Our moulding customers run multi-cavity tools with heated runners, and every nozzle and manifold heater must be held at its own temperature.
We want a floor-standing 60-zone hot runner temperature controller that can be moved from press to press. Volume: 200 a year.

1. Each zone drives one heater of up to 15 A at 230 V and reads one type J thermocouple. All heaters together draw up to 30 kW continuously.
2. The press-side supply is 400/230 V, three phases, neutral and earth, from a 63 A outlet. Its 5 x 25 mm2 cable is 22 to 32 mm thick.
3. Customers keep their mould cables: five pairs, each pair serving 12 zones. Heater cables end in pins, thermocouple cables in sleeves. All have 24-pole, 16 A hoods for size 24B lever housings (screw holes 130 x 32 mm, cut-out 112 x 35 mm).
4. The press takes its alarm by a 4-pin M12 cable; the plant network is RJ45. Both connect at the rear.
5. One person moves it. Limits in any working position, without cables: 500 mm wide, 650 mm deep, 1,350 mm high, 80 kg.
6. It must stay upright when tilted 10 degrees any way (IEC 61010-1).
7. One failed unit may take out at most four zones. With the power off, a technician restores them within five minutes, with one hand tool and no rewiring.
8. Shop air reaches 45 °C.
9. A 12 mm test finger must reach no live part, and covers over live parts need a tool.
10. Gloved operators see and touch all 60 zones on one display, with a field of at least 25 x 25 mm each. The display's angle adjusts by 15 degrees or more and holds against a 30 N press.
11. Works cost: 8,000 euros at most. We are a sheet-metal and panel-wiring shop; dedicated tooling may cost 20,000 euros in all.

# The design

**What sixty zones really draw**

1. Sixty zones at 15 A would take 207 kW, which no 63 A outlet gives. So each zone's own path is sized for 15 A, and the shared path for 50 A a phase: 3 x 50 A x 230 V = 34.5 kW, above the 30 kW asked.
2. Each heater is switched by a triac, silent and without contact wear. A triac loses about 1 W per ampere: 30 W for two zones at full current, and 150 W for the whole machine at 150 A.

**Twelve zones to a cable pair, twelve to a tier**

3. The mould cables come in five pairs of 12 zones, so I stack five identical tiers of 12. Each tier has its own heater and sensor socket, and no zone wire leaves its tier. Three tiers of ten two-zone modules would be lower, but ten slots at 50.8 mm are 508 mm wide before any side wall, over the 500 mm limit. Six slots give a stack 328 mm wide.
4. A tier holds six plug-in modules of two zones. One 12-zone board would need fewer connectors, but its failure takes out 12 zones where four are allowed.
5. Heater sockets have sleeves and sensor sockets pins, so the two cables cannot be swapped. Heater wires run along the bottom of each tier and thermocouple wires along the top, which keeps mains away from millivolt signals.

**A module that comes out on one screw**

6. Grip, front and heat sink are one 6063 extrusion, sawn 153.8 mm long; the sink's ends are milled back to 86 mm. A sheet front with a bought sink adds a piece and a joint, 6,000 times a year. The cover asked for in point 8 of the check does the same to the extrusion, so both ways must be priced before its die is ordered. Eight fins give 8 x 2 x 28 x 86 mm = 0.039 m2, and the plate, tips and ends bring this to nearly 0.05 m2.
7. The 1.6 mm board ends in an edge tongue that plugs into a socket on the tier's bus board. Moulded PA6 guides with 2 mm grooves lead it in. The module reaches 224 mm behind its front, so it needs 225 mm of free travel. One M3 screw, ten turns long, holds it.
8. A 1.5 mm aluminium shield, 6 mm off the board, covers the live pins on its back.

**One column for current, one for air**

9. Five upright copper bars, 15 x 3 mm, link the tiers: three phases, neutral and earth. Any tier may draw all of a phase's 50 A, so separate cables would mean 25 heavy conductors. At the narrowest point, the 6.4 mm hole for the feed nut, 8.6 x 3 = 25.8 mm2 remains, which carries 50 A at 1.9 A/mm2. The feed bars narrow further at the breaker, where a 9 mm hole leaves 6 x 3 = 18 mm2, at 2.8 A/mm2. The bars are tier-length links, so one bus board can come out alone.
10. Supply terminals, 63 A breaker and 24 V supply sit in the head, on a plate above the feed bars. Two modules of each tier hang on each phase.
11. Air enters under the base, rises through the fins of all five tiers, and is drawn out by seven 80 mm fans in the rear panels. A polycarbonate bulkhead in each tier parts the module space from the bus board's pins and keeps the air on that way.

**Standing on a small footprint**

12. Each tier is a riveted box: two 1.5 mm steel side panels, two guide plates and two tie bars. Four M5 bolts clamp each tier to the next through 10 mm aluminium bars. One tall cabinet would have fewer joints, but five equal boxes can be riveted together on the bench, and each of their pieces is needed 1,000 times a year or more. The cost aim decides this.
13. The base is a 2 mm folded tray on two welded bearers, with four 75 mm castors, the front two braked. The bearers run out through slots in the tray's skirts and carry the castors at a track of 320 mm. Castor plates kept under the base would allow only 266 mm, which costs too much tilt margin, as the check shows. Between the bearers' legs the skirts reach down and close the open ends to fingers.

**A display that stays where it is put**

14. Ten by six fields on a 15.6 inch display (345 x 194 mm), under a 24 mm status strip, are 34 x 28 mm. A 13.3 inch one (294 x 166 mm) leaves fields under 24 mm high.
15. The screen leans back 20 degrees and tilts 20 further on two M6 friction pivots, each pressed by four disc springs. With an assumed friction of 0.37 at 5 mm mean radius they hold 2 x 2.4 kN x 5 mm x 0.37 = 8.9 N m. The worst press on the display, 30 N at 125 mm below the pivot, adds 3.7 N m to the screen's own 2.6 N m.

**Making it in a sheet-metal shop**

- Panels, plates, covers and head: steel, laser cut and bent; visible ones are powder coated. Inside bend radius equals sheet thickness, and flanges stop short of the corners.
- Screen shell, display carrier and module shields: 5052 sheet, to save weight.
- Module fronts and corner posts: two extrusion dies, for 6,000 and 2,000 pieces a year.
- Card guides: 12,000 a year justify the one injection mould.
- Screen bezel: milled from 6061 plate, since 200 a year would not repay a die.
- Bars between tiers and straight busbars: sawn flat bar, drilled in a jig. Feed bars: copper, laser cut and bent. The copper bars are tinned and insulated.
- Circuit boards: FR4, four layers for bus and module boards.

**Bought**

Castors, breaker, rail terminals, 24 V supply, fans, mould sockets, card sockets, triacs, display, touch glass, computer, button, gland, alarm and network sockets, fasteners.

**Order of assembly**

1. Press in the nuts, weld and coat the base, fit the castors.
2. Rivet each tier round its bus board; bolt the tiers up one by one.
3. Screw on the busbars from the rear.
4. Bolt on the head; slide in the loaded gear plate; fit feed bars and wiring.
5. Wire and close the rear panels.
6. Insert the modules and drive their screws.
7. Hang the screen, connect it, close the lid.

**Check against the brief**

The model does not yet have the changes that points 7 and 8 call for: it still has a single 24 V supply and module fronts and grips without covers.

1. Zones and power: sized for 60 zones of 15 A and 34.5 kW in all; to be tested hot, as the card sockets' contacts are rated at just 15 A. The load must be spread over the phases, since none may exceed 50 A. Spread evenly, 30 kW takes 43.5 A a phase, but each slot's phase is fixed and customers keep their cables, so the buyer must tell us before release how unevenly their tools load the phases. Thermocouples: type J cable runs from the sensor sockets to the bus boards; the readings are to be tested.
2. Supply: met, with a 63 A breaker, 35 mm2 terminals and an M40 gland for 22 to 32 mm.
3. Mould cables: met, five pairs of 24B sockets with screw holes at 130 x 32 mm and cut-outs of 112 x 35 mm.
4. Alarm and network: met, both in the head's rear panel.
5. Size: met. Width is 491 mm (limit 500) with the brake pedals turned outward; depth about 575 mm (650) and height 1,213 mm (1,350) with the screen tilted fully back. Mass: estimated at 66 kg plus some 3 kg of wire (limit 80); to be weighed. Whether one person can push and steer it is to be tried on a shop floor.
6. Tilt: to be tested. With the castors turned inward the wheels stand 160 - 24 = 136 mm from the middle. With the centre of mass at an estimated 600 mm, it tips at 12.8 degrees. On a 266 mm track the wheels would stand 109 mm from the middle and it would tip at 10.3 degrees, which is too close. The width limit leaves only 9 mm for setting the castors wider still.
7. Repair: met in layout for a module, with two zones lost, one screw and no wiring; the five minutes are to be tested. Missed for what the zones share: a failed bus board stops at least 12 zones, a failed 24 V supply all 60. The whole machine must be switched off for it. Before release, a second 24 V supply with its own fuse, joined through a redundancy module, must be added to take over; it adds over 1 kg, and its place has to be worked out, as 221 of the DIN rail's 230 mm are taken and the supply alone is 63 mm wide. For the bus boards and other shared parts we know no cheap cure, so the buyer must answer before release: may they stop more than four zones?
8. 45 °C: to be tested, with both zones of a module at 15 A. Missed for touch: front and grip share their metal with the heat sink and heat up with it, so their touch temperature needs measuring too. Before release, both need a plastic cover with an air gap behind it, which adds a piece to each module and perhaps a tool. How it holds on the extrusion and leaves the screw and the lamps free has to be worked out. There are no filters, so the vents need blowing out twice a year.
9. Live parts: no air opening is wider than 7 mm and covers are screwed; to be proved with the test finger.
10. Display: fields met at 34 x 28 mm against 25 x 25, tilt met at 20 degrees against 15. Touch through gloves is to be tested, as the glass is capacitive. Holding is 8.9 against 6.3 N m by calculation; the friction is to be tested.
11. Cost: not costed. Before release, all parts and labour must be priced against the 8,000 euros, and the dies and mould against the 20,000. Equal tiers, bent sheet and a tool list of two dies and one mould serve it. The second 24 V supply and the module covers, with any tool for them, work against it.

design.py (build123d, millimetres) builds the pieces and their assembly, and ends with product, the parts list, where each made piece names the folder of its shop programs. Its other words: bodies: what moves as one, the first standing still; joins: how the copies of a body hold; joints: a tree, each at 0 in the pose drawn; stops: copies that meet at the end of a range; rolls: how it runs on the floor; order: each copy with the way it comes from, and how far; show: about six seconds of the product at work; along: threaded on before the wire is fixed; yearly: how many are made in a year; spec: the ratings, loads, sizes and flows of such a product; drives: what moves each axis; harnesses: wires and cables with their ends, holds and runs, cut to length. Part 1 of 4:

FILE: design.py
"""Floor-standing hot runner temperature controller: five tiers of six two-zone modules under a touch screen."""
from itertools import accumulate, pairwise
from math import cos, radians, sin, tan

from build123d import *


# ---------------------------------------------------------------- Cabinet (y = 0 is the front of the nose)
WIDTH, DEPTH = 328, 475
HALF = WIDTH / 2
SHEET, PLATE = 1.5, 2  # the two gauges; each is bent with an inside radius of its thickness
RELIEF = 2 * SHEET + 0.2  # a flange stops this short of a corner
CORNER_GAP = 0.4  # between the walls of a folded tray
REAR_Y = DEPTH - PLATE  # the seat of the rear panels
CLEAR = {3: 3.4, 4: 4.5, 5: 5.5, 6: 6.6, 8: 9}  # ISO 273 medium
CLINCH_HOLE = {3: 4.2, 4: 5.4, 5: 6.4, 6: 8.7}
NUT_H = {3: 2.4, 4: 3.2, 6: 5.2}
STANDOFF_H = 8
RIVET_D, RIVET_HOLE, RIVET_HEAD, RIVET_ROOM = 4, 4.2, (8, 1.3), 9

# ---------------------------------------------------------------- Base and castors
BASE_W, BASE_D, BASE_H, BASE_TOP = 336, 476, 18, 120
WHEEL_D, WHEEL_W, AXLE_D = 75, 25, 8
CASTOR_H, CASTOR_TRAIL, TRACK, WHEELBASE = 103, 24, 320, 350
CASTOR_PLATE, CASTOR_HOLES = (62, 92, 2.5), (45, 74)
CROWN_D, CROWN_Z, KINGPIN_D = 50, 94, 12
FORK_GAP, FORK_T, FORK_WAIST_R, SKIRT_Z = 28, 2.5, 20, 68
PEDAL_PIVOT, PEDAL_PIN_D, PEDAL_W, PEDAL_SWING = (-50, 86), 5, 20, 15
BEARER_L, BEARER_W = 384, 108
INTAKE, INTAKE_PITCH, INTAKE_COUNT = (60, 6), (66, 10), (3, 9)  # too narrow for a finger

# ---------------------------------------------------------------- Tier (z = 0 is its underside)
TIERS, TIER_H = 5, 155
BAND_L, BAND_W, BAND_H = 422, 20, 10
PANEL_H = TIER_H - BAND_H
MID_Z = PANEL_H / 2
FLANGE = 20
POST_Y, PANEL_Y, POST_W, POST_CHAMFER, POST_WALL = 5, 50, 9.5, 8, 2.5
SEAM = 1.2  # between fronts, posts or rear panels that stand above each other
LINING_X, LINING_Y = HALF - POST_W - SHEET, 8
POST_SCREW_Y, POST_SCREW_PITCH = 43, 100
POST_THREAD = (6, 7.5)  # tapped and drilled depth
BOLT_X, STACK_BOLT_Y, PLATE_RIVET_Y = 153, (66, 455), (88, 240)
REAR_SCREW_PITCH = 105
TIE_BAR_Y, TIE_BAR_W, TIE_SLOT, TIE_BRIDGE, TIE_MOUNT = 376, 24, (6, 2.5), 7, (19, 4.5)
RIVET_Y = (*PLATE_RIVET_Y, TIE_BAR_Y)
SIDE_SLOT, SIDE_SLOT_PITCH, SIDE_SLOT_Y = (7, 2.5), 11.4, (88, 450)
SIDE_SLOT_CUSP = (0, 2, 5, 10, 17, 25, 17, 10, 5, 2, 0)
SLOTS, SLOT_PITCH = 6, 50.8
SLOT_X = [(k - (SLOTS - 1) / 2) * SLOT_PITCH for k in range(SLOTS)]

# ---------------------------------------------------------------- Module (origin: middle of the back of its front)
FRONT_Y, FRONT_W, FRONT_T = 38, 50.2, 3
GRIP_X, GRIP_H, GRIP_D, GRIP_NECK, GRIP_SWEEP = -18.5, 20, 6, 3, 10
RIBS = ((2, 9), (19, 8))  # x and height of the two low ribs
RIB_T = 3
LOCK_X, LOCK_Z, LOCK_L = -5, 8.5, 8  # the retaining screw
CARD_X, CARD_Y, CARD_L, CARD_H, CARD_T = 10.5, 4, 220, 116, 1.6
CARD_MID = CARD_X + CARD_T / 2
FINGERS, FINGER_PITCH = 18, 5.08  # a side, for a card edge socket of 0.2 inch pitch
TONGUE_L, TONGUE_W, KEY_W, KEY_AT = 9, 96, 2, 3 * FINGER_PITCH
SINK_L, SINK_T, SINK_Z, SINK_R = 88, 5, (-52, 34), 6.5
FINS, FIN_Y, FIN_PITCH, FIN_H = 8, 10.75, 7, 28  # for 30 W, the loss of two triacs at 15 A
FIN_ROOT, FIN_TIP, FIN_R = 2.2, 1.4, 0.6
CARD_SCREWS = [(FIN_Y + k * FIN_PITCH, z) for k, z in ((0.5, -44), (0.5, 26), (6.5, -9))]
TRIAC_Y, TRIAC_Z, TRIAC_TAB, TAB_HOLE = 72, (-10, -36), 1.5, 4.1
LEG_REACH, LEG_PITCH, LEG, LEG_HOLE = 20.5, 5.45, (0.6, 1.2), 1.6  # of a TO-218 case
BOARD_HOLE = 3.2
SHIELD_L, SHIELD_Z, SHIELD_LIP, SHIELD_GAP = 204, (-54.5, 34), 6.2, 6
FUSE_RESTS, REST_HOLE = [(181, -18.5), (181, -40.5)], 4  # behind the fuse clips
LAMPS, LAMP_D, LAMP_PITCH, LAMP_X, LAMP_Z = 4, 2, 4, 9.5, 49  # output, alarm, fuse, link
MODULE_TRAVEL = 225

# ---------------------------------------------------------------- Card cage and busbars
GUIDE_Y, GUIDE_L, GUIDE_W, GUIDE_WALL = 155, 180, 5.6, 1.6
GROOVE_W, GROOVE_D, GROOVE_R = 2, 3, 0.4
CARD_PLAY, END_PLAY = 0.35, 0.5  # off the floor of each groove, and of the socket
GUIDE_FLOOR = MID_Z - CARD_H / 2 - CARD_PLAY - 2 * SHEET  # the groove's floor above the guide plate
GUIDE_TOP, GUIDE_CATCH, GUIDE_TIP = GUIDE_FLOOR + GROOVE_D, -SHEET - 0.1, -SHEET - 1.4
BARB, HOOK_HOLE, GUIDE_DRAFT = 0.6, (6.4, 4), (GUIDE_TOP - GUIDE_CATCH) * tan(radians(1))
CAGE_W, CAGE_NECK_W, CAGE_WING_Y = 320, 294, (76, 252)
AIR_X, FIN_WINDOW_Y = (CARD_X - SINK_T - FIN_H, CARD_X - SINK_T), (47, 101)  # in line with the fins
FUSE_SLOTS_Y = ((204, 210), (216, 222), (228, 234))
FRONT_LIP, REAR_LIP = 12, 17.5
SOCKET_W, SOCKET_L, SOCKET_H, SOCKET_DEPTH = 9.4, 102, 15.5, 8.5  # card edge socket
CONTACT, TAIL, TAIL_HOLE = (0.5, 2, 2), (0.5, 1.1), 1.4  # its springs and their solder tails
EMPTY_PLACES = (2, 11, 12)  # they part the mains from the earth and from the signals
BUS_W, BUS_H, BUS_T = 312, 132, 2
BUS_Y = FRONT_Y + CARD_Y + CARD_L + END_PLAY + SOCKET_H - SOCKET_DEPTH
GAP_X = [x + CARD_MID - SLOT_PITCH / 2 for x in SLOT_X]  # the free strip to the left of each socket
CAGE_REAR_Y, BULKHEAD_T, BULKHEAD_PLAY = BUS_Y - STANDOFF_H + SHEET, 1, 0.3
BUS_SCREW_X, BUS_SCREW_Z = GAP_X[1::2], 60  # one column between each pair of sockets
BAR_W, BAR_T, BAR_END, BAR_HOLE, RISER_H, BAR_TERMINAL = 15, 3, 10, 6.2, 78, (11, 12)
BAR_THREAD, BAR_PIN, BAR_PIN_PITCH, BAR_PIN_HOLE = 10, 1.2, 4.435, 1.85  # of the bought M5 terminal
LINES = {"N": "blue", "L1": "brown", "L2": "black", "L3": "grey", "PE": "green-yellow"}  # from left to right
BAR_X, BAR_WASHER_T = GAP_X[1:], 1.2
LUGS = {25: (BAR_W, BAR_T, 10, 26), 16: (12, 2.5, 8.5, 24), 6: (10, 1.5, 5.6, 20), 4: (10, 1, 5, 18),
        2.5: (10, 0.8, 4.6, 16), 1.5: (8, 0.8, 4, 15)}  # by mm2: the palm's width and thickness, the barrel, the reach
BAR_Y = BUS_Y + BUS_T + BAR_TERMINAL[1]
BLOCK_Z, LINK_Z = 58, 30  # the bus board's spring terminals and link headers, above and below its middle

# ---------------------------------------------------------------- Rear fittings
REAR_W, REAR_RETURN, RETURN_W = WIDTH - 2, 14, WIDTH - 2 * (FLANGE + PLATE)
FAN, FAN_T, FAN_BORE, FAN_HUB, FAN_HOLES, GUARD_WIRE = 80, 25, 76, 32, 71.5, 1.6
FAN_PILOT, FAN_SCREW = 4.3, (4.8, 16)
TIER_FAN, FAN_TIE_X = (-102, TIER_H / 2), -134
MOULD_X, HEATER_Z, SENSOR_Z, LOOM_PITCH = 12, 40, 116, 24
LOOM_X = [MOULD_X + (k - (SLOTS - 1) / 2) * LOOM_PITCH for k in range(SLOTS + 1)]  # a tie for each slot, then the earth's
MOULD_FLANGE, MOULD_COLLAR = (140, 43, 4), (117, 40, 28)  # size 24B bulkhead housing
MOULD_HOLES, MOULD_CUTOUT, CONTACT_PITCH = (130, 32), (112, 35), (6.7, 14)
INSERT, INSERT_BACK, INSERT_HOLES, INSERT_SEAT, INSERT_EAR = (97, 33), 10, (104, 27), 11.5, 3
NUT_BAR = (12, 122, 5)
NUT_BAR_HOLES = [(i * (SENSOR_Z - HEATER_Z) + j * MOULD_HOLES[1]) / 2 for i in (-1, 1) for j in (-1, 1)]
LEVER_Z, LEVER_PIN_D, LEVER_SWING = 13, 5, 45

# ---------------------------------------------------------------- Head (z = 0 is its underside)
HEAD_Z = BASE_TOP + TIERS * TIER_H
HEAD_H, NOSE_H, NOSE_CHAMFER, REAR_CHAMFER = 208, 53, 15, 12
LEAN, SLOPE_Y = 20, 68
ROOF_Y = SLOPE_Y + (HEAD_H - NOSE_H) * tan(radians(LEAN))
HEAD_FLANGE, HEAD_OPENING_H, HEAD_REAR_H, HEAD_REAR_SCREW_Z = 40, 180, 192, (14, 90, 166)
COVER_Y, COVER_Z, COVER_LEAN, COVER_R, COVER_LEG = (150, 434), 26, 13, 8, 28
COVER_TOP_Y = COVER_Y[0] + (HEAD_H - SHEET - COVER_Z) * tan(radians(COVER_LEAN))
COVER_STUDS = [(y, COVER_Z + 8) for y in (225, 355)]
VENT, VENT_PITCH, VENT_Y, VENT_Z = (20, 2.5), (29.5, 4.5), 403, 187
VENT_ROWS, VENT_FULL_ROWS, VENT_COLUMNS, VENT_MARGIN = 33, 7, 7, 19
LID_W = WIDTH + 2 * SHEET - 2 * COVER_LEG - 1
LID_L, LID_Y = COVER_Y[1] - COVER_TOP_Y, (COVER_Y[1] + COVER_TOP_Y) / 2
HATCH, LID_SCREWS, COVER_SCREWS = (236, 206), (256, 190), (296, 190)
BADGE, BADGE_X, NOSE_MID = (82, 20, 1), -85, NOSE_H / 2
BUTTON_X, BUTTON_HOLE, BUTTON_BEZEL, BUTTON_LENS, BUTTON_STROKE = 114, 22.3, 25, 16, 2  # 22 mm device
EARTH_BOLT = (461, 33)
EARTH_STUD = (-22, 30)  # in the head's rear panel
HEAD_FANS = [(x, 134) for x in (-102, -20)]
GLAND_AT, GLAND_D, SUPPLY_CABLE_D = (-76, 60), 40, 27  # M40 x 1.5
ALARM_AT, ALARM_D = (-126, 26), 16  # M12 socket with an M16 x 1.5 neck
NETWORK_AT, NETWORK_L, RJ45 = (-126, 60), 30, (11.9, 6.9, 14)  # 22 mm device with IEC 60603-7 jacks
GROMMET_HOLE, GROMMET_BORE, GROMMET_AT = 20, 14, (-130, 110)  # x and the way up the slope
CHEEK_TIE = (148, 100)

# ---------------------------------------------------------------- Gear plate, which stands on pillars above the live bars
GEAR_W, GEAR_Y, GEAR_LIP, GEAR_PILLAR_L = 286, (90, 404), 12, 30
GEAR_SCREWS, GEAR_SCREW_Y, GEAR_TOP = (264, 242), 271, GEAR_PILLAR_L + 2 * SHEET
RAIL_L, RAIL_W, RAIL_H, RAIL_T, RAIL_Y, RAIL_SCREW_PITCH = 230, 35, 7.5, 1, 286, 210  # DIN rail
SUPPLY, FUSE_HOLDER, END_STOP = (63, 125, 114), (17.5, 78, 60), (9, 46, 30)
TERMINAL, TWIN_TERMINAL, SMALL_TERMINAL, ENTRY_H, FUNNEL = (15, 56, 50), (30, 56, 50), (6, 48, 40), 18, 2
RAIL_ROW = {"rear stop": END_STOP, "bond": TERMINAL, "L1": TERMINAL, "L2": TERMINAL, "L3": TERMINAL, "PE": TERMINAL,
            "N": TWIN_TERMINAL, "control earth": SMALL_TERMINAL, "fuse": FUSE_HOLDER, "middle stop": END_STOP,
            "supply": SUPPLY, "front stop": END_STOP}
ROW_Y, ROW_GAP = 397, 0.2  # the row's rear end
UNIT_Y = {unit: ROW_Y - taken + RAIL_ROW[unit][0] / 2
          for unit, taken in zip(RAIL_ROW, accumulate(size[0] + ROW_GAP for size in RAIL_ROW.values()))}
MAINS_PITCH, OUTPUT_PITCH = 10, 7.5  # of the power supply's three and four terminals
OUTPUT_TIE, EARTH_TIE = (-30, 100), (-52, 80)  # x and height, on the power supply's two sides
DUCT, DUCT_AT, DUCT_WALL, DUCT_SLOT, DUCT_PITCH, DUCT_SCREW_PITCH = (25, 150, 30), (-124, 292), 1.5, 5, 12.5, 100
INTERFACE, INTERFACE_AT = (160, 64), (-45, 130)
INTERFACE_HOLES = [(x, y) for x in (-75, 0, 75) for y in (-27, 27)]
INTERFACE_PLUGS = {"24 V": (58, 20), "link": (-58, 20), "screen": (-40, -10), "alarm": (-70, 2), "button": (62, -10),
                   "fan 6": (20, 22), "fan 7": (34, 22)}
GEAR_GROMMETS = {"control": (-66, 270), "N": (BAR_X[0], 291), "PE": (BAR_X[-1], 291)}
GEAR_TIES = {"duct": [(-118, 203), (-118, 381)], "network": [(-130, 203)], "button": [(100, 104)]}  # along y
GEAR_STUD = (-132, 104)  # the screen's earth
CROSS_TIES = {"fans": (-62, 174), "bond": (112, 358)}  # along x
BREAKER, BREAKER_AT, BREAKER_Y, BREAKER_SCREWS = (75, 130, 60), (84, 80), 470, (25, 111)  # 100 A frame
BREAKER_NOSE, BREAKER_SEAT, HANDLE_PIVOT, HANDLE_SWING = (50, 52, 8), 55, -4, 36
POLE_PITCH, POLE_SPAN, POLE_SEAT, POLE_BAY, POLE_THREAD, POLE_WASHER_T = 25, 112, 24, (17, 20), 14, 2
POLE_X = {line: BREAKER_AT[0] + k * POLE_PITCH for k, line in enumerate(("L1", "L2", "L3"), start=-1)}
POLE_Y = BREAKER_Y - BREAKER[2] + POLE_SEAT
SHROUD, SHROUD_HOOD, SHROUD_WALL, SHROUD_CATCH = (22, 24), (22, 48), 1.5, 20  # heights and depths
STAND_T, STAND_W, STAND_FOOT, STAND_H, STAND_SHELF, STAND_LIP = 4, 84, 40, 116, 32, 26  # the breaker's bracket
STAND_TONGUE, STAND_SCREWS, STAND_SCREW_Y, STAND_TIE_Z, STAND_BRIDGE = (38, 15), (65, 18), -24, 100, 12.5
FEED_Z, FEED_RISE, FEED_LEAD = MID_Z - TIER_H + RISER_H, 11.5, 20  # the feed bolts, and the feed bars' way from them

# ---------------------------------------------------------------- Screen (origin: middle of its lower front edge)
SCREEN_W, SCREEN_H, SCREEN_T, SCREEN_R, BEZEL_T = 387, 262, 65, 6, 14
SCREEN_GAP, SCREEN_DROP = 22, 19  # off the slope, and below the slope's foot
OVERLAY, OVERLAY_T, DISPLAY_Z = (383, 235), 0.5, 142.5
GLASS, GLASS_T, TAPE_T = (364, 214), 1.1, 0.5
WINDOW, DISPLAY = (346, 196), (352, 206, 9.5)  # 15.6 inch, 16:9
POCKET_R = 3.5
SIGHT = (WINDOW[0] + 2, WINDOW[1] + 2, POCKET_R)  # the bezel's opening and seats: width, height, corner
DISPLAY_SEAT = (DISPLAY[0] + 0.6, DISPLAY[1] + 0.6, POCKET_R)
GLASS_SEAT = (GLASS[0] + 0.6, GLASS[1] + 0.6, POCKET_R)
OVERLAY_SEAT = (OVERLAY[0] + 0.4, OVERLAY[1] + 0.4, SCREEN_R - 1.8)
SHELL_W, SHELL_H, SHELL_Z = 375, 246, 137
PILLARS, PILLAR_Z, PILLAR_L = (340, 220), 142.5, SCREEN_T - BEZEL_T - 2 * SHEET
PILLAR_THREAD = (7.5, 9.5)  # tapped and drilled depth
CARRIER, CARRIER_WINDOW, CARRIER_TIE, CARRIER_STUD = (360, 230), (40, 20), (-92, 20), (-14, 66)
CUSHION, CUSHION_PITCH, CUSHION_GAP = (16, 180, 1.5), 320, 1  # foam, squeezed by a third
COMPUTER, COMPUTER_X, COMPUTER_HOLES = (146, 102), 40, (138, 94)  # 3.5 inch board
PORT_X, PORT_PITCH, FFC_Y, RADIO_AT = 72, 26, (44, 82), (-44, -36)  # its sockets, and the display's
TOUCH_TAIL_Y, TOUCH_NOTCH = 105, 12  # the glass's flat lead passes below the display
ANTENNA, ANTENNA_NECK, ANTENNA_Z = (36, 12), (12, 9), 92
SHELL_VENT, SHELL_VENT_PITCH, SHELL_VENT_ROWS, SHELL_VENT_FIELDS = (50, 3), 7, 5, (230, 150)
USB_Y, USB_Z, USB_FLANGE, USB_CUTOUT = 44, 141, (16, 42), (11, 34)
VESA, BRACKET_H = 100, 116  # VESA 100
YOKE_W, YOKE_SPAN, YOKE_SCREWS, YOKE_SCREW_Z = 136, (-138, 26), (112, 116), -70  # about the pivot
PIVOT_UP, PIVOT_HOLE, PIVOT_EAR, TILT, STOP_L = 150, 6.2, 8, 20, 16
FRICTION_D, FRICTION_T, THRUST_T = 14, 2, 1.5
DISCS, DISC_D, DISC_T, DISC_CONE, DISC_SQUEEZE = 4, 12.5, 0.7, 0.3, 0.2  # nested on each pivot
PIVOT_OFF = SCREEN_GAP / 2
VESA_Z = SHELL_Z - SCREEN_DROP - PIVOT_UP

ABOVE = (Align.CENTER, Align.CENTER, Align.MIN)
BELOW = (Align.CENTER, Align.CENTER, Align.MAX)


def grid(pitch, at=(0, 0)):
    """The four corners of a hole pattern."""
    return [(at[0] + i * pitch[0] / 2, at[1] + j * pitch[1] / 2) for i in (-1, 1) for j in (-1, 1)]


def bent(*points, t=SHEET):
    """The section of a bent sheet: one face runs through the points, and the metal lies on its left."""
    near = [Vector(p) for p in points]
    ways = [(b - a).normalized() for a, b in pairwise(near)]
    lefts = [Vector(-way.Y, way.X) for way in ways]
    mitres = [lefts[0], *((a + b) / (1 + a.dot(b)) for a, b in pairwise(lefts)), lefts[-1]]
    far = [p + mitre * t for p, mitre in zip(near, mitres)]
    with BuildSketch(mode=Mode.PRIVATE) as section:
        Polygon(*near, *reversed(far), align=None)
        for p, q, (a, b) in zip(near[1:], far[1:], pairwise(ways)):
            outer, inner = (p, q) if a.cross(b).Z > 0 else (q, p)
            fillet(section.vertices().sort_by_distance(inner)[0], t)
            fillet(section.vertices().sort_by_distance(outer)[0], 2 * t)
    return section.sketch


def channel(width, height, t=SHEET):
    """A U section with its back on the x axis; a negative height turns the legs down."""
    points = [(-width / 2, height), (-width / 2, 0), (width / 2, 0), (width / 2, height)]
    return bent(*(points if height > 0 else reversed(points)), t=t)


def air_windows(*spans):
    """An opening in each slot for each span of y. The leftmost ones stop short of the side panel's flange."""
    with BuildSketch(mode=Mode.PRIVATE) as windows:
        for x in SLOT_X:
            left, right = max(x + AIR_X[0], FLANGE + PLATE - HALF), x + AIR_X[1]
            for front, rear in spans:
                with Locations((left, front)):
                    RectangleRounded(right - left, rear - front, 2, align=Align.MIN)
    return windows.sketch


# ================================================================ Base
# Cooling air enters by the front bearer, rises through the heat sinks of all five tiers into the head,
# and is drawn out behind the bulkheads by the seven fans. The side slots add fresh air at each tier.
def make_base_tray():
    """Origin: middle of the front edge of the deck."""
    corner = 2 * PLATE + 0.2
    with BuildPart() as tray:
        with Locations((0, BASE_D / 2)):
            add(extrude(Plane.XZ * channel(BASE_W, -BASE_H, PLATE), BASE_D / 2 - corner, both=True, mode=Mode.PRIVATE))
            add(extrude(Plane.YZ * channel(BASE_D, -BASE_H, PLATE), BASE_W / 2 - corner, both=True, mode=Mode.PRIVATE))
        # The skirts run on below the bends and close the corners.
        with BuildSketch(Plane.XY.offset(-BASE_H)):
            with Locations((0, PLATE / 2), (0, BASE_D - PLATE / 2)):
                Rectangle(BASE_W, PLATE)
            with Locations(*[(side * (BASE_W - PLATE) / 2, BASE_D / 2) for side in (-1, 1)]):
                Rectangle(PLATE, BASE_D - 2 * (PLATE + CORNER_GAP))
        extrude(amount=BASE_H - corner)
        with BuildSketch():
            add(air_windows(FIN_WINDOW_Y))
            with Locations(*[(x, y) for x in (-BOLT_X, BOLT_X) for y in STACK_BOLT_Y]):
                Circle(CLINCH_HOLE[5] / 2)
            with Locations(*[(x, y) for x in (-BOLT_X, BOLT_X) for y in RIVET_Y]):
                Circle(RIVET_ROOM / 2)
        extrude(amount=-PLATE, mode=Mode.SUBTRACT)
        # The bearers run out through the side skirts, which reach down between their legs and close their ends.
        opening, slot = BEARER_W + 2 * CORNER_GAP, corner + CORNER_GAP
        with Locations((0, BASE_D / 2, -BASE_H)), GridLocations(BASE_W, WHEELBASE, 2, 2):
            Box(2 * corner, opening, CASTOR_H + PLATE + CORNER_GAP - BASE_TOP + BASE_H, align=ABOVE, mode=Mode.SUBTRACT)
            with GridLocations(0, opening - slot, 1, 2):
                Box(2 * corner, slot, BASE_H, align=ABOVE, mode=Mode.SUBTRACT)
    return tray.part


def make_castor_bearer():
    with BuildPart() as bearer:
        extrude(Plane.YZ * channel(BEARER_W, BASE_TOP - PLATE - CASTOR_H, PLATE), BEARER_L / 2, both=True)
        with GridLocations(TRACK, 0, 2, 1), Locations(*grid(CASTOR_HOLES)):
            Hole(CLINCH_HOLE[6] / 2)
    return bearer.part


def make_intake_bearer():
    """The front one, which is also the grille under the heat sinks."""
    with BuildPart() as bearer:
        add(make_castor_bearer())
        with BuildSketch():
            with GridLocations(*INTAKE_PITCH, *INTAKE_COUNT):
                SlotOverall(*INTAKE)
        extrude(amount=PLATE, mode=Mode.SUBTRACT)
    return bearer.part


def make_castor_plate():
    """The parts of a castor share an origin: the floor under the swivel."""
    with BuildPart() as plate:
        with BuildSketch(Plane.XY.offset(CASTOR_H)):
            RectangleRounded(*CASTOR_PLATE[:2], 7)
            with Locations(*grid(CASTOR_HOLES)):
                Circle(CLEAR[6] / 2, mode=Mode.SUBTRACT)
        extrude(amount=-CASTOR_PLATE[2])
        with Locations((0, 0, CROWN_Z)):
            Cylinder(CROWN_D / 2 - 2, CASTOR_H - CROWN_Z, align=ABOVE)
            Cylinder(KINGPIN_D / 2 - 0.05, FORK_T + 0.1, align=BELOW)
        with Locations((0, 0, CROWN_Z - FORK_T - 0.1)):
            Cylinder(15, 4, align=BELOW)
    return plate.part


def make_castor_fork(braked=False):
    """A pressed shell, round under the crown, that narrows to two legs."""
    axle = (-CASTOR_TRAIL, WHEEL_D / 2)
    outside, back = FORK_GAP / 2 + FORK_T, CROWN_D / 2 + 1
    with BuildPart() as fork:
        for wall, mode in ((0, Mode.ADD), (FORK_T, Mode.SUBTRACT)):
            with BuildSketch() as plan:
                Circle(CROWN_D / 2 - wall)
                Rectangle(2 * (outside - wall), WHEEL_D, align=(Align.CENTER, Align.MAX))
                fillet(plan.vertices().group_by(Axis.Y)[1], FORK_WAIST_R + wall)
            extrude(amount=CROWN_Z - wall, mode=mode)
        with BuildSketch(Plane.YZ) as side:
            nose = [(-64, CROWN_Z - 4), (-64, 84), (-45, 70)] if braked else [(-32, CROWN_Z - 4)]
            leg = [(y - CASTOR_TRAIL, z) for y, z in ((-10, 28), (10, 28), (26, 50))]
            Polygon((-26, CROWN_Z), (-28, CROWN_Z - 3), *nose, *leg, (back, SKIRT_Z), (back, CROWN_Z), align=None)
            fillet(side.vertices().group_by(Axis.Y)[0], 9)
        extrude(amount=CROWN_D, both=True, mode=Mode.INTERSECT)
        with Locations(Plane.YZ):
            with Locations(axle):
                Cylinder(AXLE_D / 2 - 0.05, 2 * outside)
            with Locations(*[(*axle, side * (outside + 1.5)) for side in (-1, 1)]):
                Cylinder(6.5, 3)
            if braked:
                with Locations(PEDAL_PIVOT):
                    Cylinder(PEDAL_PIN_D / 2 - 0.05, 2 * outside + 2)
    return fork.part


def make_castor_wheel():
    with BuildPart() as wheel:
        with Locations(Plane.YZ * Pos(-CASTOR_TRAIL, WHEEL_D / 2)):
            Cylinder(WHEEL_D / 2, WHEEL_W)
            fillet(wheel.edges().filter_by(GeomType.CIRCLE), 3)
            with Locations((0, 0, -WHEEL_W / 2), (0, 0, WHEEL_W / 2)):
                Cylinder(26, 3, mode=Mode.SUBTRACT)
            Cylinder(11, FORK_GAP - 0.4)
            Hole(AXLE_D / 2)
    return wheel.part


def make_brake_pedal():
    with BuildPart() as pedal:
        with BuildSketch(Plane.YZ):
            with Locations(PEDAL_PIVOT):
                tread = [(7, 0), (4, 7), (-14, 12), (-22, 6), (-27, -5), (-35, -7), (-34, -10), (-23, -8), (-17, 3)]
                shoe = [(-9, 2), (-11, -20), (-7, -21.5), (-3, -7), (4, -5)]
                Polygon(*tread, *shoe, align=None)
                Circle(PEDAL_PIN_D / 2, mode=Mode.SUBTRACT)
        extrude(amount=PEDAL_W / 2, both=True)
        with Locations(Plane.YZ * Pos(*PEDAL_PIVOT)):
            Cylinder(4.5, FORK_GAP - 0.4)
            Hole(PEDAL_PIN_D / 2)
    return pedal.part


# ================================================================ Tier
def make_right_side_panel():
    """Origin: its outer face, at half height."""
    lining = LINING_X - HALF
    bolt_x = BOLT_X - HALF
    with BuildPart() as panel:
        flanges = bent((-FLANGE, -MID_Z), (0, -MID_Z), (0, MID_Z), (-FLANGE, MID_Z))
        extrude(Plane.XZ.offset(RELIEF - REAR_Y) * flanges, REAR_Y - PANEL_Y - 2 * RELIEF)
        ends = bent((-POST_W, LINING_Y), (-POST_W, PANEL_Y), (0, PANEL_Y), (0, REAR_Y), (-FLANGE, REAR_Y))
        extrude(ends, MID_Z - RELIEF, both=True)
        # The lining of the corner post runs on past the band.
        with Locations((lining, LINING_Y, BAND_H / 2)):
            Box(SHEET, PANEL_Y - RELIEF - LINING_Y, TIER_H - SEAM, align=(Align.MIN, Align.MIN, Align.CENTER))
        with BuildSketch(Plane.YZ):
            for row, shift in enumerate(SIDE_SLOT_CUSP):
                z = (row - len(SIDE_SLOT_CUSP) // 2) * SIDE_SLOT_PITCH
                with Locations((SIDE_SLOT_Y[0] + shift, z), (SIDE_SLOT_Y[1] - shift, z)):
                    SlotOverall(*SIDE_SLOT)
        extrude(amount=-SHEET, mode=Mode.SUBTRACT)
        with Locations(*[(bolt_x, y) for y in STACK_BOLT_Y]):
            Cylinder(CLINCH_HOLE[5] / 2, MID_Z, align=ABOVE, mode=Mode.SUBTRACT)
            Cylinder(CLEAR[5] / 2, MID_Z, align=BELOW, mode=Mode.SUBTRACT)
        with Locations(*[(bolt_x, y) for y in RIVET_Y]):
            Hole(RIVET_HOLE / 2)
        with Locations(Plane.YZ.offset(lining) * Pos(POST_SCREW_Y, BAND_H / 2)), GridLocations(0, POST_SCREW_PITCH, 1, 2):
            Hole(CLEAR[3] / 2)
        with Locations(Plane.XZ.offset(-REAR_Y) * Pos(bolt_x, 0)), GridLocations(0, REAR_SCREW_PITCH, 1, 2):
            Cylinder(CLINCH_HOLE[4] / 2, SHEET, align=ABOVE, mode=Mode.SUBTRACT)
    return panel.part


def make_left_side_panel():
    with BuildPart() as panel:
        mirror(make_right_side_panel(), Plane.YZ)
    return panel.part


def make_corner_post():
    """The right one; turned over, it is the left one. Origin: its outer face, at half height."""
    hollow = (NOSE_CHAMFER + 1, POST_SCREW_Y - 5)
    with BuildPart() as post:
        with BuildSketch() as section:
            Polygon((-POST_W, POST_Y), (-POST_CHAMFER, POST_Y), (0, NOSE_CHAMFER), (0, PANEL_Y - 0.2),
                    (-POST_W, PANEL_Y - 0.2), align=None)
            fillet(section.vertices().sort_by_distance((0, NOSE_CHAMFER))[0], 12)
            fillet(section.vertices().sort_by_distance((-POST_W, PANEL_Y))[0], 2)
            fillet(section.vertices().group_by(Axis.Y)[0], 0.6)
            with Locations((-POST_W, sum(hollow) / 2)):
                RectangleRounded(2 * (POST_W - POST_WALL), hollow[1] - hollow[0], 3, mode=Mode.SUBTRACT)
        extrude(amount=(TIER_H - SEAM) / 2, both=True)
        with Locations(Plane.YZ.offset(-POST_W) * Pos(POST_SCREW_Y, 0)), GridLocations(0, POST_SCREW_PITCH, 1, 2):
            Cylinder(3 / 2, POST_THREAD[0], align=ABOVE, mode=Mode.SUBTRACT)  # M3
            Cylinder(2.5 / 2, POST_THREAD[1], align=ABOVE, mode=Mode.SUBTRACT)
    return post.part


def make_band():
    """The bar between two tiers. Origin: its outer face, at half height."""
    with BuildPart() as band:
        with Locations((-BAND_W / 2, (PANEL_Y + REAR_Y) / 2)):
            Box(BAND_W, BAND_L, BAND_H)
        with Locations(*[(BOLT_X - HALF, y) for y in STACK_BOLT_Y]):
            Hole(CLEAR[5] / 2)
        with Locations(*[(BOLT_X - HALF, y) for y in RIVET_Y]):
            Hole(RIVET_ROOM / 2)  # for the rivets' heads
    return band.part


def make_guide_plate(nuts):
    """Origin: its underside, in line with the front of the nose."""
    hook_pitch = GUIDE_L - HOOK_HOLE[1]
    with BuildPart() as plate:
        lips = bent((FRONT_Y, FRONT_LIP), (FRONT_Y, 0), (CAGE_REAR_Y, 0), (CAGE_REAR_Y, REAR_LIP))
        extrude(Plane.YZ * lips, CAGE_NECK_W / 2, both=True)
        with BuildSketch():
            with Locations((0, sum(CAGE_WING_Y) / 2)):
                RectangleRounded(CAGE_W, CAGE_WING_Y[1] - CAGE_WING_Y[0], 2)
        extrude(amount=SHEET)
        with BuildSketch():
            add(air_windows(FIN_WINDOW_Y, *FUSE_SLOTS_Y))
            with Locations(*[(x + CARD_MID, GUIDE_Y) for x in SLOT_X]), GridLocations(0, hook_pitch, 1, 2):
                Rectangle(*HOOK_HOLE)
            with Locations(*[(x, y) for x in (-BOLT_X, BOLT_X) for y in PLATE_RIVET_Y]):
                Circle(RIVET_HOLE / 2)
        extrude(amount=SHEET, mode=Mode.SUBTRACT)
        with Locations(Plane.XZ.offset(-CAGE_REAR_Y)), Locations(*[(x, MID_Z - BUS_SCREW_Z - SHEET) for x in BUS_SCREW_X]):
            Cylinder(CLINCH_HOLE[3] / 2, SHEET, align=ABOVE, mode=Mode.SUBTRACT)
        if nuts:
            with Locations(Plane.XZ.offset(-FRONT_Y)), Locations(*[(x + LOCK_X, LOCK_Z - SHEET) for x in SLOT_X]):
                Cylinder(CLINCH_HOLE[3] / 2, SHEET, align=BELOW, mode=Mode.SUBTRACT)
    return plate.part


def make_lower_guide_plate():
    return make_guide_plate(nuts=True)


def make_upper_guide_plate():
    with BuildPart() as plate:
        mirror(make_guide_plate(nuts=False), Plane.XY)
    return plate.part


def make_bulkhead():
    """It covers the bus board's live pins and keeps the air in the cage. Origin: its front, at the tier's underside."""
    play = 2 * BULKHEAD_PLAY
    with BuildPart() as bulkhead:
        with BuildSketch(Plane.XZ):
            with Locations((0, TIER_H / 2)):
                RectangleRounded(WIDTH - 2 * FLANGE - play, TIER_H - play, 1)
            with Locations((0, MID_Z)):
                RectangleRounded(WIDTH - 2 * SHEET - play, PANEL_H - 2 * SHEET - play, SHEET)
                with Locations(*[(x + CARD_MID, 0) for x in SLOT_X]):
                    RectangleRounded(SOCKET_W + 2 * play, SOCKET_L + 2 * play, 1, mode=Mode.SUBTRACT)
                with Locations(*[(x, z) for x in BUS_SCREW_X for z in (-BUS_SCREW_Z, BUS_SCREW_Z)]):
                    Circle(CLEAR[4] / 2, mode=Mode.SUBTRACT)  # the standoffs locate it
        extrude(amount=-BULKHEAD_T)
    return bulkhead.part


def make_tie_bar():
    """It braces the side panels behind the bus board and has a bridge for each cable tie."""
    with BuildPart() as bar:
        with BuildSketch():
            RectangleRounded(CAGE_W, TIE_BAR_W, 2)
            with GridLocations(2 * BOLT_X, 0, 2, 1):
                Circle(RIVET_HOLE / 2, mode=Mode.SUBTRACT)
            with Locations(*[(x, 0) for x in (FAN_TIE_X, *LOOM_X)]), GridLocations(TIE_BRIDGE, 0, 2, 1):
                SlotOverall(*TIE_SLOT, rotation=90, mode=Mode.SUBTRACT)
        extrude(amount=PLATE)
    return bar.part


def guide_outline():
    """The card guide's cross section, drafted both ways from the catches."""
    side = GUIDE_W / 2
    with BuildSketch(mode=Mode.PRIVATE) as outline:
        Polygon((0, GUIDE_TIP), (side, GUIDE_TIP), (side + GUIDE_DRAFT, GUIDE_CATCH), (side, GUIDE_TOP), (0, GUIDE_TOP),
                align=None)
        mirror(about=Plane.YZ)
    return outline.sketch


def make_card_guide():
    """An H section for 1.6 mm boards, with a snap hook at each end. Origin: middle of its sole."""
    top, catch, tip, lean = GUIDE_TOP, GUIDE_CATCH, GUIDE_TIP, GUIDE_DRAFT
    web, end, hook = GUIDE_FLOOR - GUIDE_WALL, GUIDE_L / 2, GUIDE_L / 2 - GUIDE_WALL
    with BuildPart() as guide:
        with BuildSketch(Plane.YZ) as side:
            Polygon((0, 0), (hook - 3, 0), (hook - 2.5, web), (hook - lean, web), (hook, tip), (end - 0.2, tip),
                    (end + BARB, catch), (end, catch), (end - lean, top), (0, top), align=None)
            fillet(side.vertices().group_by(Axis.Y)[-2], GUIDE_WALL / 2)
            mirror(about=Plane.YZ)
        extrude(amount=GUIDE_W, both=True)
        with BuildSketch(Plane.XZ) as section:
            add(guide_outline())
            with Locations((0, GUIDE_FLOOR + GROOVE_D / 2)):
                Trapezoid(GROOVE_W + 0.2, GROOVE_D, 88, rotation=180, mode=Mode.SUBTRACT)
            fillet(section.vertices().group_by(Axis.Y)[-2], GROOVE_R)
        extrude(amount=GUIDE_L, both=True, mode=Mode.INTERSECT)
        with BuildSketch(Plane.XZ) as hollow:
            Trapezoid(GUIDE_W - 2 * GUIDE_WALL + 0.6, web, 89, align=(Align.CENTER, Align.MIN))
            fillet(hollow.vertices().group_by(Axis.Y)[-1], GUIDE_WALL / 4)
        extrude(amount=hook - 2, both=True, mode=Mode.SUBTRACT)
        # The mouths of the groove flare to lead the card in.
        for way in (-1, 1):
            for along, flare in ((end, 0.8), (end - 8, -0.1)):
                with BuildSketch(Plane.XZ.offset(way * along)) as mouth:
                    with Locations((0, top)):
                        Trapezoid(GROOVE_W + 0.4 + 2 * flare, 2 * (GROOVE_D + flare / 2), 88, rotation=180)
                    fillet(mouth.vertices().group_by(Axis.Y)[0], GROOVE_R)
            loft(mode=Mode.SUBTRACT)
    return guide.part


def finger_y(place):
    """The height of a place on the card edge above its middle; the lowest is 1."""
    return (place - (FINGERS + 1) / 2) * FINGER_PITCH


def contact_places(across):
    """The card socket's two rows."""
    return [(side * across / 2, finger_y(place)) for place in range(1, FINGERS + 1) if place not in EMPTY_PLACES for side in (-1, 1)]


def make_bus_board():
    """Its upper side, with the wire terminals, looks to the rear; the card sockets are on its underside."""
    with BuildPart() as board:
        with BuildSketch():
            RectangleRounded(BUS_W, BUS_H, 2)
            with Locations(*[(x, y) for x in BUS_SCREW_X for y in (-BUS_SCREW_Z, BUS_SCREW_Z)]):
                Circle(BOARD_HOLE / 2, mode=Mode.SUBTRACT)
            with Locations(*[(x + CARD_MID + dx, -up) for x in SLOT_X for dx, up in contact_places(FINGER_PITCH)]):
                Circle(TAIL_HOLE / 2, mode=Mode.SUBTRACT)
            with Locations(*[(x, 0) for x in BAR_X]), GridLocations(BAR_PIN_PITCH, BAR_PIN_PITCH, 3, 3):
                Circle(BAR_PIN_HOLE / 2, mode=Mode.SUBTRACT)
        extrude(amount=BUS_T)
    return board.part


def make_card_socket():
    with BuildPart() as socket:
        Box(SOCKET_W, SOCKET_L, SOCKET_H, align=ABOVE)
        with Locations((0, 0, SOCKET_H)):
            Box(CARD_T + 0.2, TONGUE_W + 0.5, SOCKET_DEPTH, align=BELOW, mode=Mode.SUBTRACT)
        chamfer(socket.faces().sort_by(Axis.Z)[-1].inner_wires()[0].edges(), 1)
        with Locations((0, KEY_AT, 0)):
            Box(SOCKET_W, KEY_W - 0.6, SOCKET_H - 2, align=ABOVE)
        with Locations(*contact_places(FINGER_PITCH)):
            Box(*TAIL, BUS_T + 1, align=BELOW)
        with Locations((0, 0, SOCKET_H - SOCKET_DEPTH / 2)), Locations(*contact_places(CARD_T + CONTACT[0])):
            Box(*CONTACT)  # the noses of the contact springs, as the card spreads them
    return socket.part


def make_bar_terminal():
    side, height = BAR_TERMINAL
    with BuildPart() as terminal:
        Box(side, side, height, align=ABOVE)
        with Locations((0, 0, height)):
            Cylinder(5 / 2, BAR_THREAD, align=BELOW, mode=Mode.SUBTRACT)  # M5
        with GridLocations(BAR_PIN_PITCH, BAR_PIN_PITCH, 3, 3):
            Box(BAR_PIN, BAR_PIN, BUS_T + 1, align=BELOW)
    return terminal.part


def make_bus_link():
    """One tier's length of a busbar; its wide holes take up the stack's tolerance. Origin: its lower hole."""
    with BuildPart() as bar:
        with Locations((0, BAR_T / 2, -BAR_END)):
            Box(BAR_W, BAR_T, TIER_H + 2 * BAR_END, align=ABOVE)
        with Locations(Plane.XZ), Locations((0, 0), (0, TIER_H)):
            Hole(BAR_HOLE / 2)
    return bar.part


def make_bus_riser():
    """A busbar's top end, with the nut for its feed. Origin: its lower hole."""
    with BuildPart() as bar:
        with Locations((0, BAR_T / 2, -BAR_END)):
            Box(BAR_W, BAR_T, RISER_H + 2 * BAR_END, align=ABOVE)
        with Locations(Plane.XZ):
            Hole(BAR_HOLE / 2)
            with Locations((0, RISER_H)):
                Hole(CLINCH_HOLE[5] / 2)
    return bar.part


def feed_reach(line):
    """From a busbar's feed bolt to its pole of the breaker."""
    return POLE_X[line] - BAR_X[list(LINES).index(line)], POLE_Y - BAR_Y - BAR_T, BREAKER_AT[1] - POLE_SPAN / 2 - FEED_Z


def make_feed_bar(line):
    """It runs under the gear plate and steps aside at 45 degrees. Origin: its hole, on the busbar."""
    jog, run, rise = feed_reach(line)
    edge, stub = BAR_W / 2, FEED_LEAD / 2
    with BuildPart() as bar:
        way = bent((edge, stub), (edge, FEED_LEAD), (edge + jog, FEED_LEAD + jog), (edge + jog, run - stub), t=BAR_W)
        extrude(Plane.XY.offset(FEED_RISE) * way, BAR_T)
        front_tab = bent((BAR_T, -edge), (BAR_T, FEED_RISE), (stub, FEED_RISE), t=BAR_T)
        extrude(Plane.YZ * front_tab, edge, both=True)
        rear_tab = bent((run - stub, FEED_RISE), (run + BAR_T, FEED_RISE), (run + BAR_T, rise + BAR_END), t=BAR_T)
        extrude(Plane.YZ.offset(jog) * rear_tab, edge, both=True)
        with Locations(Plane.XZ):
            Hole(CLEAR[5] / 2)
            with Locations((jog, rise)):
                Hole(CLEAR[8] / 2)
    return bar.part


def make_l1_feed_bar():
    return make_feed_bar("L1")


def make_l2_feed_bar():
    return make_feed_bar("L2")


def make_l3_feed_bar():
    return make_feed_bar("L3")


def make_rear_blank(height, edges):
    """A rear panel whose lower (-1) or upper (1) edge is turned in to stiffen it. Origin: its outer face, at its foot."""
    reach = (height - SEAM) / 2
    with BuildPart() as blank:
        with BuildSketch(Plane.XZ):
            with Locations((0, height / 2)):
                RectangleRounded(REAR_W, 2 * reach, 1.5)
                with Locations(*[(0, way * reach) for way in edges]):
                    Rectangle(RETURN_W + 2 * PLATE, 5 * PLATE, mode=Mode.SUBTRACT)
        extrude(amount=PLATE)
        for way in edges:
            edge = height / 2 + way * reach
            section = bent(*[(0, edge - way * REAR_RETURN), (0, edge), (-REAR_RETURN, edge)][::way], t=PLATE)
            extrude(Plane.YZ * section, RETURN_W / 2, both=True)
    return blank.part


def make_tier_rear_panel():
    """Origin: its outer face, level with the tier's underside."""
    with BuildPart() as panel:
        add(make_rear_blank(TIER_H, (-1, 1)))
        with BuildSketch(Plane.XZ):
            with Locations(*grid((2 * BOLT_X, REAR_SCREW_PITCH), (0, MID_Z))):
                Circle(CLEAR[4] / 2)
            with Locations(TIER_FAN):
                Circle(FAN_BORE / 2)
                with Locations(*grid((FAN_HOLES, FAN_HOLES))):
                    Circle(CLEAR[5] / 2)
            with Locations((MOULD_X, HEATER_Z), (MOULD_X, SENSOR_Z)):
                RectangleRounded(*MOULD_CUTOUT, 2)
                with Locations(*grid(MOULD_HOLES)):
                    Circle(CLEAR[4] / 2)
        extrude(amount=PLATE, mode=Mode.SUBTRACT)
    return panel.part


def make_socket_nut_bar():
    """It lies behind the panel and takes the screws at one end of both mould sockets."""
    with BuildPart() as bar:
        Box(*NUT_BAR, align=ABOVE)
        with Locations(*[(0, y) for y in NUT_BAR_HOLES]):
            Hole(4 / 2)  # M4
    return bar.part


def make_socket_housing():
    with BuildPart() as housing:
        with BuildSketch():
            RectangleRounded(*MOULD_FLANGE[:2], 4)
            with Locations(*grid(MOULD_HOLES)):
                Circle(CLEAR[4] / 2, mode=Mode.SUBTRACT)
        extrude(amount=MOULD_FLANGE[2])
        with BuildSketch():
            RectangleRounded(*MOULD_COLLAR[:2], 4)
        extrude(amount=MOULD_COLLAR[2])
        with Locations(Plane.YZ * Pos(0, LEVER_Z)):
            Cylinder(LEVER_PIN_D / 2 - 0.05, MOULD_COLLAR[0] + 6)
        with Locations((0, 0, INSERT_SEAT)):
            Box(*MOULD_CUTOUT, MOULD_COLLAR[2], align=ABOVE, mode=Mode.SUBTRACT)
            Box(INSERT[0] + 1, MOULD_CUTOUT[1], INSERT_SEAT, align=BELOW, mode=Mode.SUBTRACT)
        with Locations(*grid(INSERT_HOLES)):
            Hole(3 / 2)  # M3
    return housing.part


def make_socket_insert(pins):
    """24 contacts and earth: sleeves for the heaters, pins for the thermocouples."""
    face = 16 if pins else MOULD_COLLAR[2] + 4
    with BuildPart() as insert:
        with Locations((0, 0, -INSERT_BACK)):
            Box(*INSERT, INSERT_BACK + face, align=ABOVE)
        with BuildSketch(Plane.XY.offset(INSERT_SEAT)):
            Rectangle(MOULD_CUTOUT[0] - 1, MOULD_CUTOUT[1] - 1)
            with Locations(*grid(INSERT_HOLES)):
                Circle(CLEAR[3] / 2, mode=Mode.SUBTRACT)
        extrude(amount=INSERT_EAR)
        with Locations((0, 0, face)), GridLocations(*CONTACT_PITCH, 12, 2):
            Cylinder(2.5 / 2, 20, mode=Mode.ADD if pins else Mode.SUBTRACT)
    return insert.part


def make_socket_lever():
    """Drawn open. Origin: on its pivot."""
    inside = MOULD_COLLAR[0] / 2 + 0.3
    with BuildPart() as lever:
        with BuildSketch(Plane.YZ.offset(inside)) as cheek:
            Polygon((-5, -5), (36, -6), (36, 3), (14, 8), (16, 20), (7, 22), (-5, 5), align=None)
            fillet(cheek.vertices(), 3)
            Circle(LEVER_PIN_D / 2, mode=Mode.SUBTRACT)
        extrude(amount=1.5)
        mirror(about=Plane.YZ)
        with Locations(Plane.YZ * Pos(32, -1.5)):
            Cylinder(3.5, 2 * inside)
    return lever.part


def make_fan_frame():
    """Origin: the face that lies on the panel."""
    with BuildPart() as frame:
        with BuildSketch():
            RectangleRounded(FAN, FAN, 4)
            with Locations(*grid((FAN_HOLES, FAN_HOLES))):
                Circle(FAN_PILOT / 2, mode=Mode.SUBTRACT)
        extrude(amount=FAN_T)
        Hole(FAN_BORE / 2)
        Cylinder(FAN_HUB / 2, 3, align=ABOVE)
        with PolarLocations((FAN_BORE + FAN_HUB) / 4, 4):
            Box((FAN_BORE - FAN_HUB) / 2 + 2, 3, 3, align=ABOVE)
        Cylinder(3.95, 18, align=ABOVE)
    return frame.part


def make_fan_rotor():
    with BuildPart() as rotor:
        with Locations((0, 0, 14)), PolarLocations(25, 7):
            Box(26, 20, 1.2, rotation=(48, 0, 0))
        Cylinder(FAN_BORE / 2 - 1, FAN_T, align=ABOVE, mode=Mode.INTERSECT)
        with Locations((0, 0, 3.2)):
            Cylinder(FAN_HUB / 2, FAN_T - 4.2, align=ABOVE)
        Cylinder(4, 18.1, align=ABOVE, mode=Mode.SUBTRACT)
    return rotor.part


def make_fan_guard():
    with BuildPart() as guard:
        with BuildSketch():
            for radius in range(38, 9, -7):
                Circle(radius + GUARD_WIRE / 2)
                Circle(radius - GUARD_WIRE / 2, mode=Mode.SUBTRACT)
            for angle in (45, -45):
                Rectangle(FAN_HOLES / cos(radians(45)), GUARD_WIRE, rotation=angle)
            with Locations(*grid((FAN_HOLES, FAN_HOLES))):
                Circle(2.5 + GUARD_WIRE)
                Circle(2.5, mode=Mode.SUBTRACT)
        extrude(amount=GUARD_WIRE)
    return guard.part


# ================================================================ Module
def make_module_front():
    """One extrusion: grip, ribbed front and the finned heat sink behind it, whose ends are milled back."""
    height = TIER_H - SEAM
    bulb = (GRIP_X, GRIP_D / 2 - GRIP_H)
    neck = (GRIP_X - GRIP_NECK / 2, GRIP_X + GRIP_NECK / 2)
    with BuildPart() as front:
        with BuildSketch() as section:
            Rectangle(FRONT_W, FRONT_T, align=(Align.CENTER, Align.MAX))
            for x, rib_h in RIBS:
                with Locations((x, -rib_h / 2 - 0.25)):
                    SlotOverall(rib_h - 0.5, RIB_T, rotation=90)
            roots = [v for v in section.vertices() if abs(v.Y + FRONT_T) < 0.01 and abs(v.X) < FRONT_W / 2 - 1]
            fillet(roots, 2)
            with BuildLine():
                Polyline((neck[1], bulb[1]), (neck[0], bulb[1]), (neck[0], -FRONT_T), (GRIP_X + GRIP_SWEEP, -FRONT_T))
                TangentArc((neck[1], bulb[1]), (GRIP_X + GRIP_SWEEP, -FRONT_T), tangent=(0, 1))
            make_face()
            with Locations(bulb):
                Circle(GRIP_D / 2)
            with Locations((CARD_X, 0)):
                Rectangle(SINK_T, SINK_L, align=(Align.MAX, Align.MIN))
            with Locations(*[(CARD_X - SINK_T, FIN_Y + k * FIN_PITCH) for k in range(FINS)]):
                Polygon((0, -FIN_ROOT / 2), (0, FIN_ROOT / 2), (-FIN_H, FIN_TIP / 2), (-FIN_H, -FIN_TIP / 2), align=None)
            fillet(section.vertices().filter_by_position(Axis.Y, FIN_ROOT, TRIAC_Y), FIN_R)
        extrude(amount=height / 2, both=True)
        with BuildSketch(Plane.YZ):
            with Locations(*[(SINK_L, z + (way * height - BAND_H) / 2) for z, way in zip(SINK_Z, (-1, 1))]):
                RectangleRounded(2 * SINK_L, height, SINK_R)
        extrude(amount=FRONT_W, both=True, mode=Mode.SUBTRACT)
        with Locations(Plane.YZ.offset(CARD_X) * Pos(0, -BAND_H / 2)):
            with Locations(*CARD_SCREWS, *[(TRIAC_Y, z) for z in TRIAC_Z]):
                Cylinder(3 / 2, SINK_T, align=BELOW, mode=Mode.SUBTRACT)  # M3
        with Locations(Plane.XZ):
            with Locations((LOCK_X, LOCK_Z - TIER_H / 2)):
                Hole(CLEAR[3] / 2)
            with Locations((LAMP_X, LAMP_Z - BAND_H / 2)), GridLocations(0, LAMP_PITCH, 1, LAMPS):
                Hole(LAMP_D / 2)
    return front.part


def make_module_board():
    """Origin: middle of its front edge. x runs to the fingers, y down; the heat sink lies on its upper side."""
    with BuildPart() as board:
        with BuildSketch() as outline:
            Rectangle(CARD_L - TONGUE_L, CARD_H, align=(Align.MIN, Align.CENTER))
            Rectangle(CARD_L, TONGUE_W, align=(Align.MIN, Align.CENTER))
            fillet(outline.vertices(), 1)
            with Locations((CARD_L, -KEY_AT)):
                SlotOverall(2 * TONGUE_L, KEY_W, mode=Mode.SUBTRACT)
            with Locations(*[(y - CARD_Y, -z) for y, z in CARD_SCREWS]):
                Circle(BOARD_HOLE / 2, mode=Mode.SUBTRACT)
            with Locations(*[(TRIAC_Y + LEG_REACH - CARD_Y, -z) for z in TRIAC_Z]), GridLocations(0, LEG_PITCH, 1, 3):
                Circle(LEG_HOLE / 2, mode=Mode.SUBTRACT)
        extrude(amount=CARD_T)
    return board.part


def make_module_shield():
    """It covers the live pins under the board, and backs the board when a fuse is pushed in. Origin: its outer face."""
    low, high = SHIELD_Z
    with BuildPart() as shield:
        lips = bent((-SHIELD_LIP, low), (0, low), (0, high), (-SHIELD_LIP, high))
        extrude(Plane.XZ.offset(-CARD_Y - SHIELD_L) * lips, SHIELD_L)
        with Locations(Plane.YZ):
            with Locations(*CARD_SCREWS):
                Hole(CLEAR[3] / 2)
            with Locations(*FUSE_RESTS):
                Hole(REST_HOLE / 2)
    return shield.part


def make_board_rest():
    """A snap-in post. Origin: under its head."""
    with BuildPart() as rest:
        Cylinder(3.5, 1, align=BELOW)
        Cylinder(REST_HOLE / 2 - 0.05, SHEET + 0.1, align=ABOVE)
        with Locations((0, 0, SHEET + 0.1)):
            Cone(REST_HOLE / 2 + 0.3, 1.5, SHIELD_GAP - 0.1, align=ABOVE)
    return rest.part

def make_triac():
    """Insulated TO-218, its legs bent down to the board. Origin: under the hole in its tab."""
    with BuildPart() as triac:
        with Locations((5.75, 0)):
            Box(20.5, 15.2, TRIAC_TAB, align=ABOVE)
        with Locations((10, 0)):
            Box(12, 15.2, 4.5, align=ABOVE)
        Hole(TAB_HOLE / 2)
        knee = LEG_REACH + LEG[0] / 2
        leg = bent((knee, -SINK_T - CARD_T - 1), (knee, 3.2), (16, 3.2), t=LEG[0])
        for y in (-LEG_PITCH, 0, LEG_PITCH):
            extrude(Plane.XZ.offset(y) * leg, LEG[1] / 2, both=True)
    return triac.part


def make_light_pipe():
    """Its flange is caught between the front and the board's edge."""
    with BuildPart() as pipe:
        Box(7, LAMPS * LAMP_PITCH, CARD_Y - 0.1, align=BELOW)
        with GridLocations(0, LAMP_PITCH, 1, LAMPS):
            Cylinder(LAMP_D / 2 + 0.02, FRONT_T, align=ABOVE)
    return pipe.part


# ================================================================ Head
HEAD_OUTLINE = [(REAR_Y, HEAD_OPENING_H), (REAR_Y, HEAD_H - REAR_CHAMFER), (REAR_Y - REAR_CHAMFER, HEAD_H),
                (ROOF_Y, HEAD_H), (SLOPE_Y, NOSE_H)]
SLOPE = Pos(0, SLOPE_Y, NOSE_H) * Rot(-LEAN, 0, 0)  # z runs up the slope, y into the head


def cover_edge(z):
    """y of the vent cover's leaning front edge."""
    return COVER_Y[0] + (z - COVER_Z) * tan(radians(COVER_LEAN))
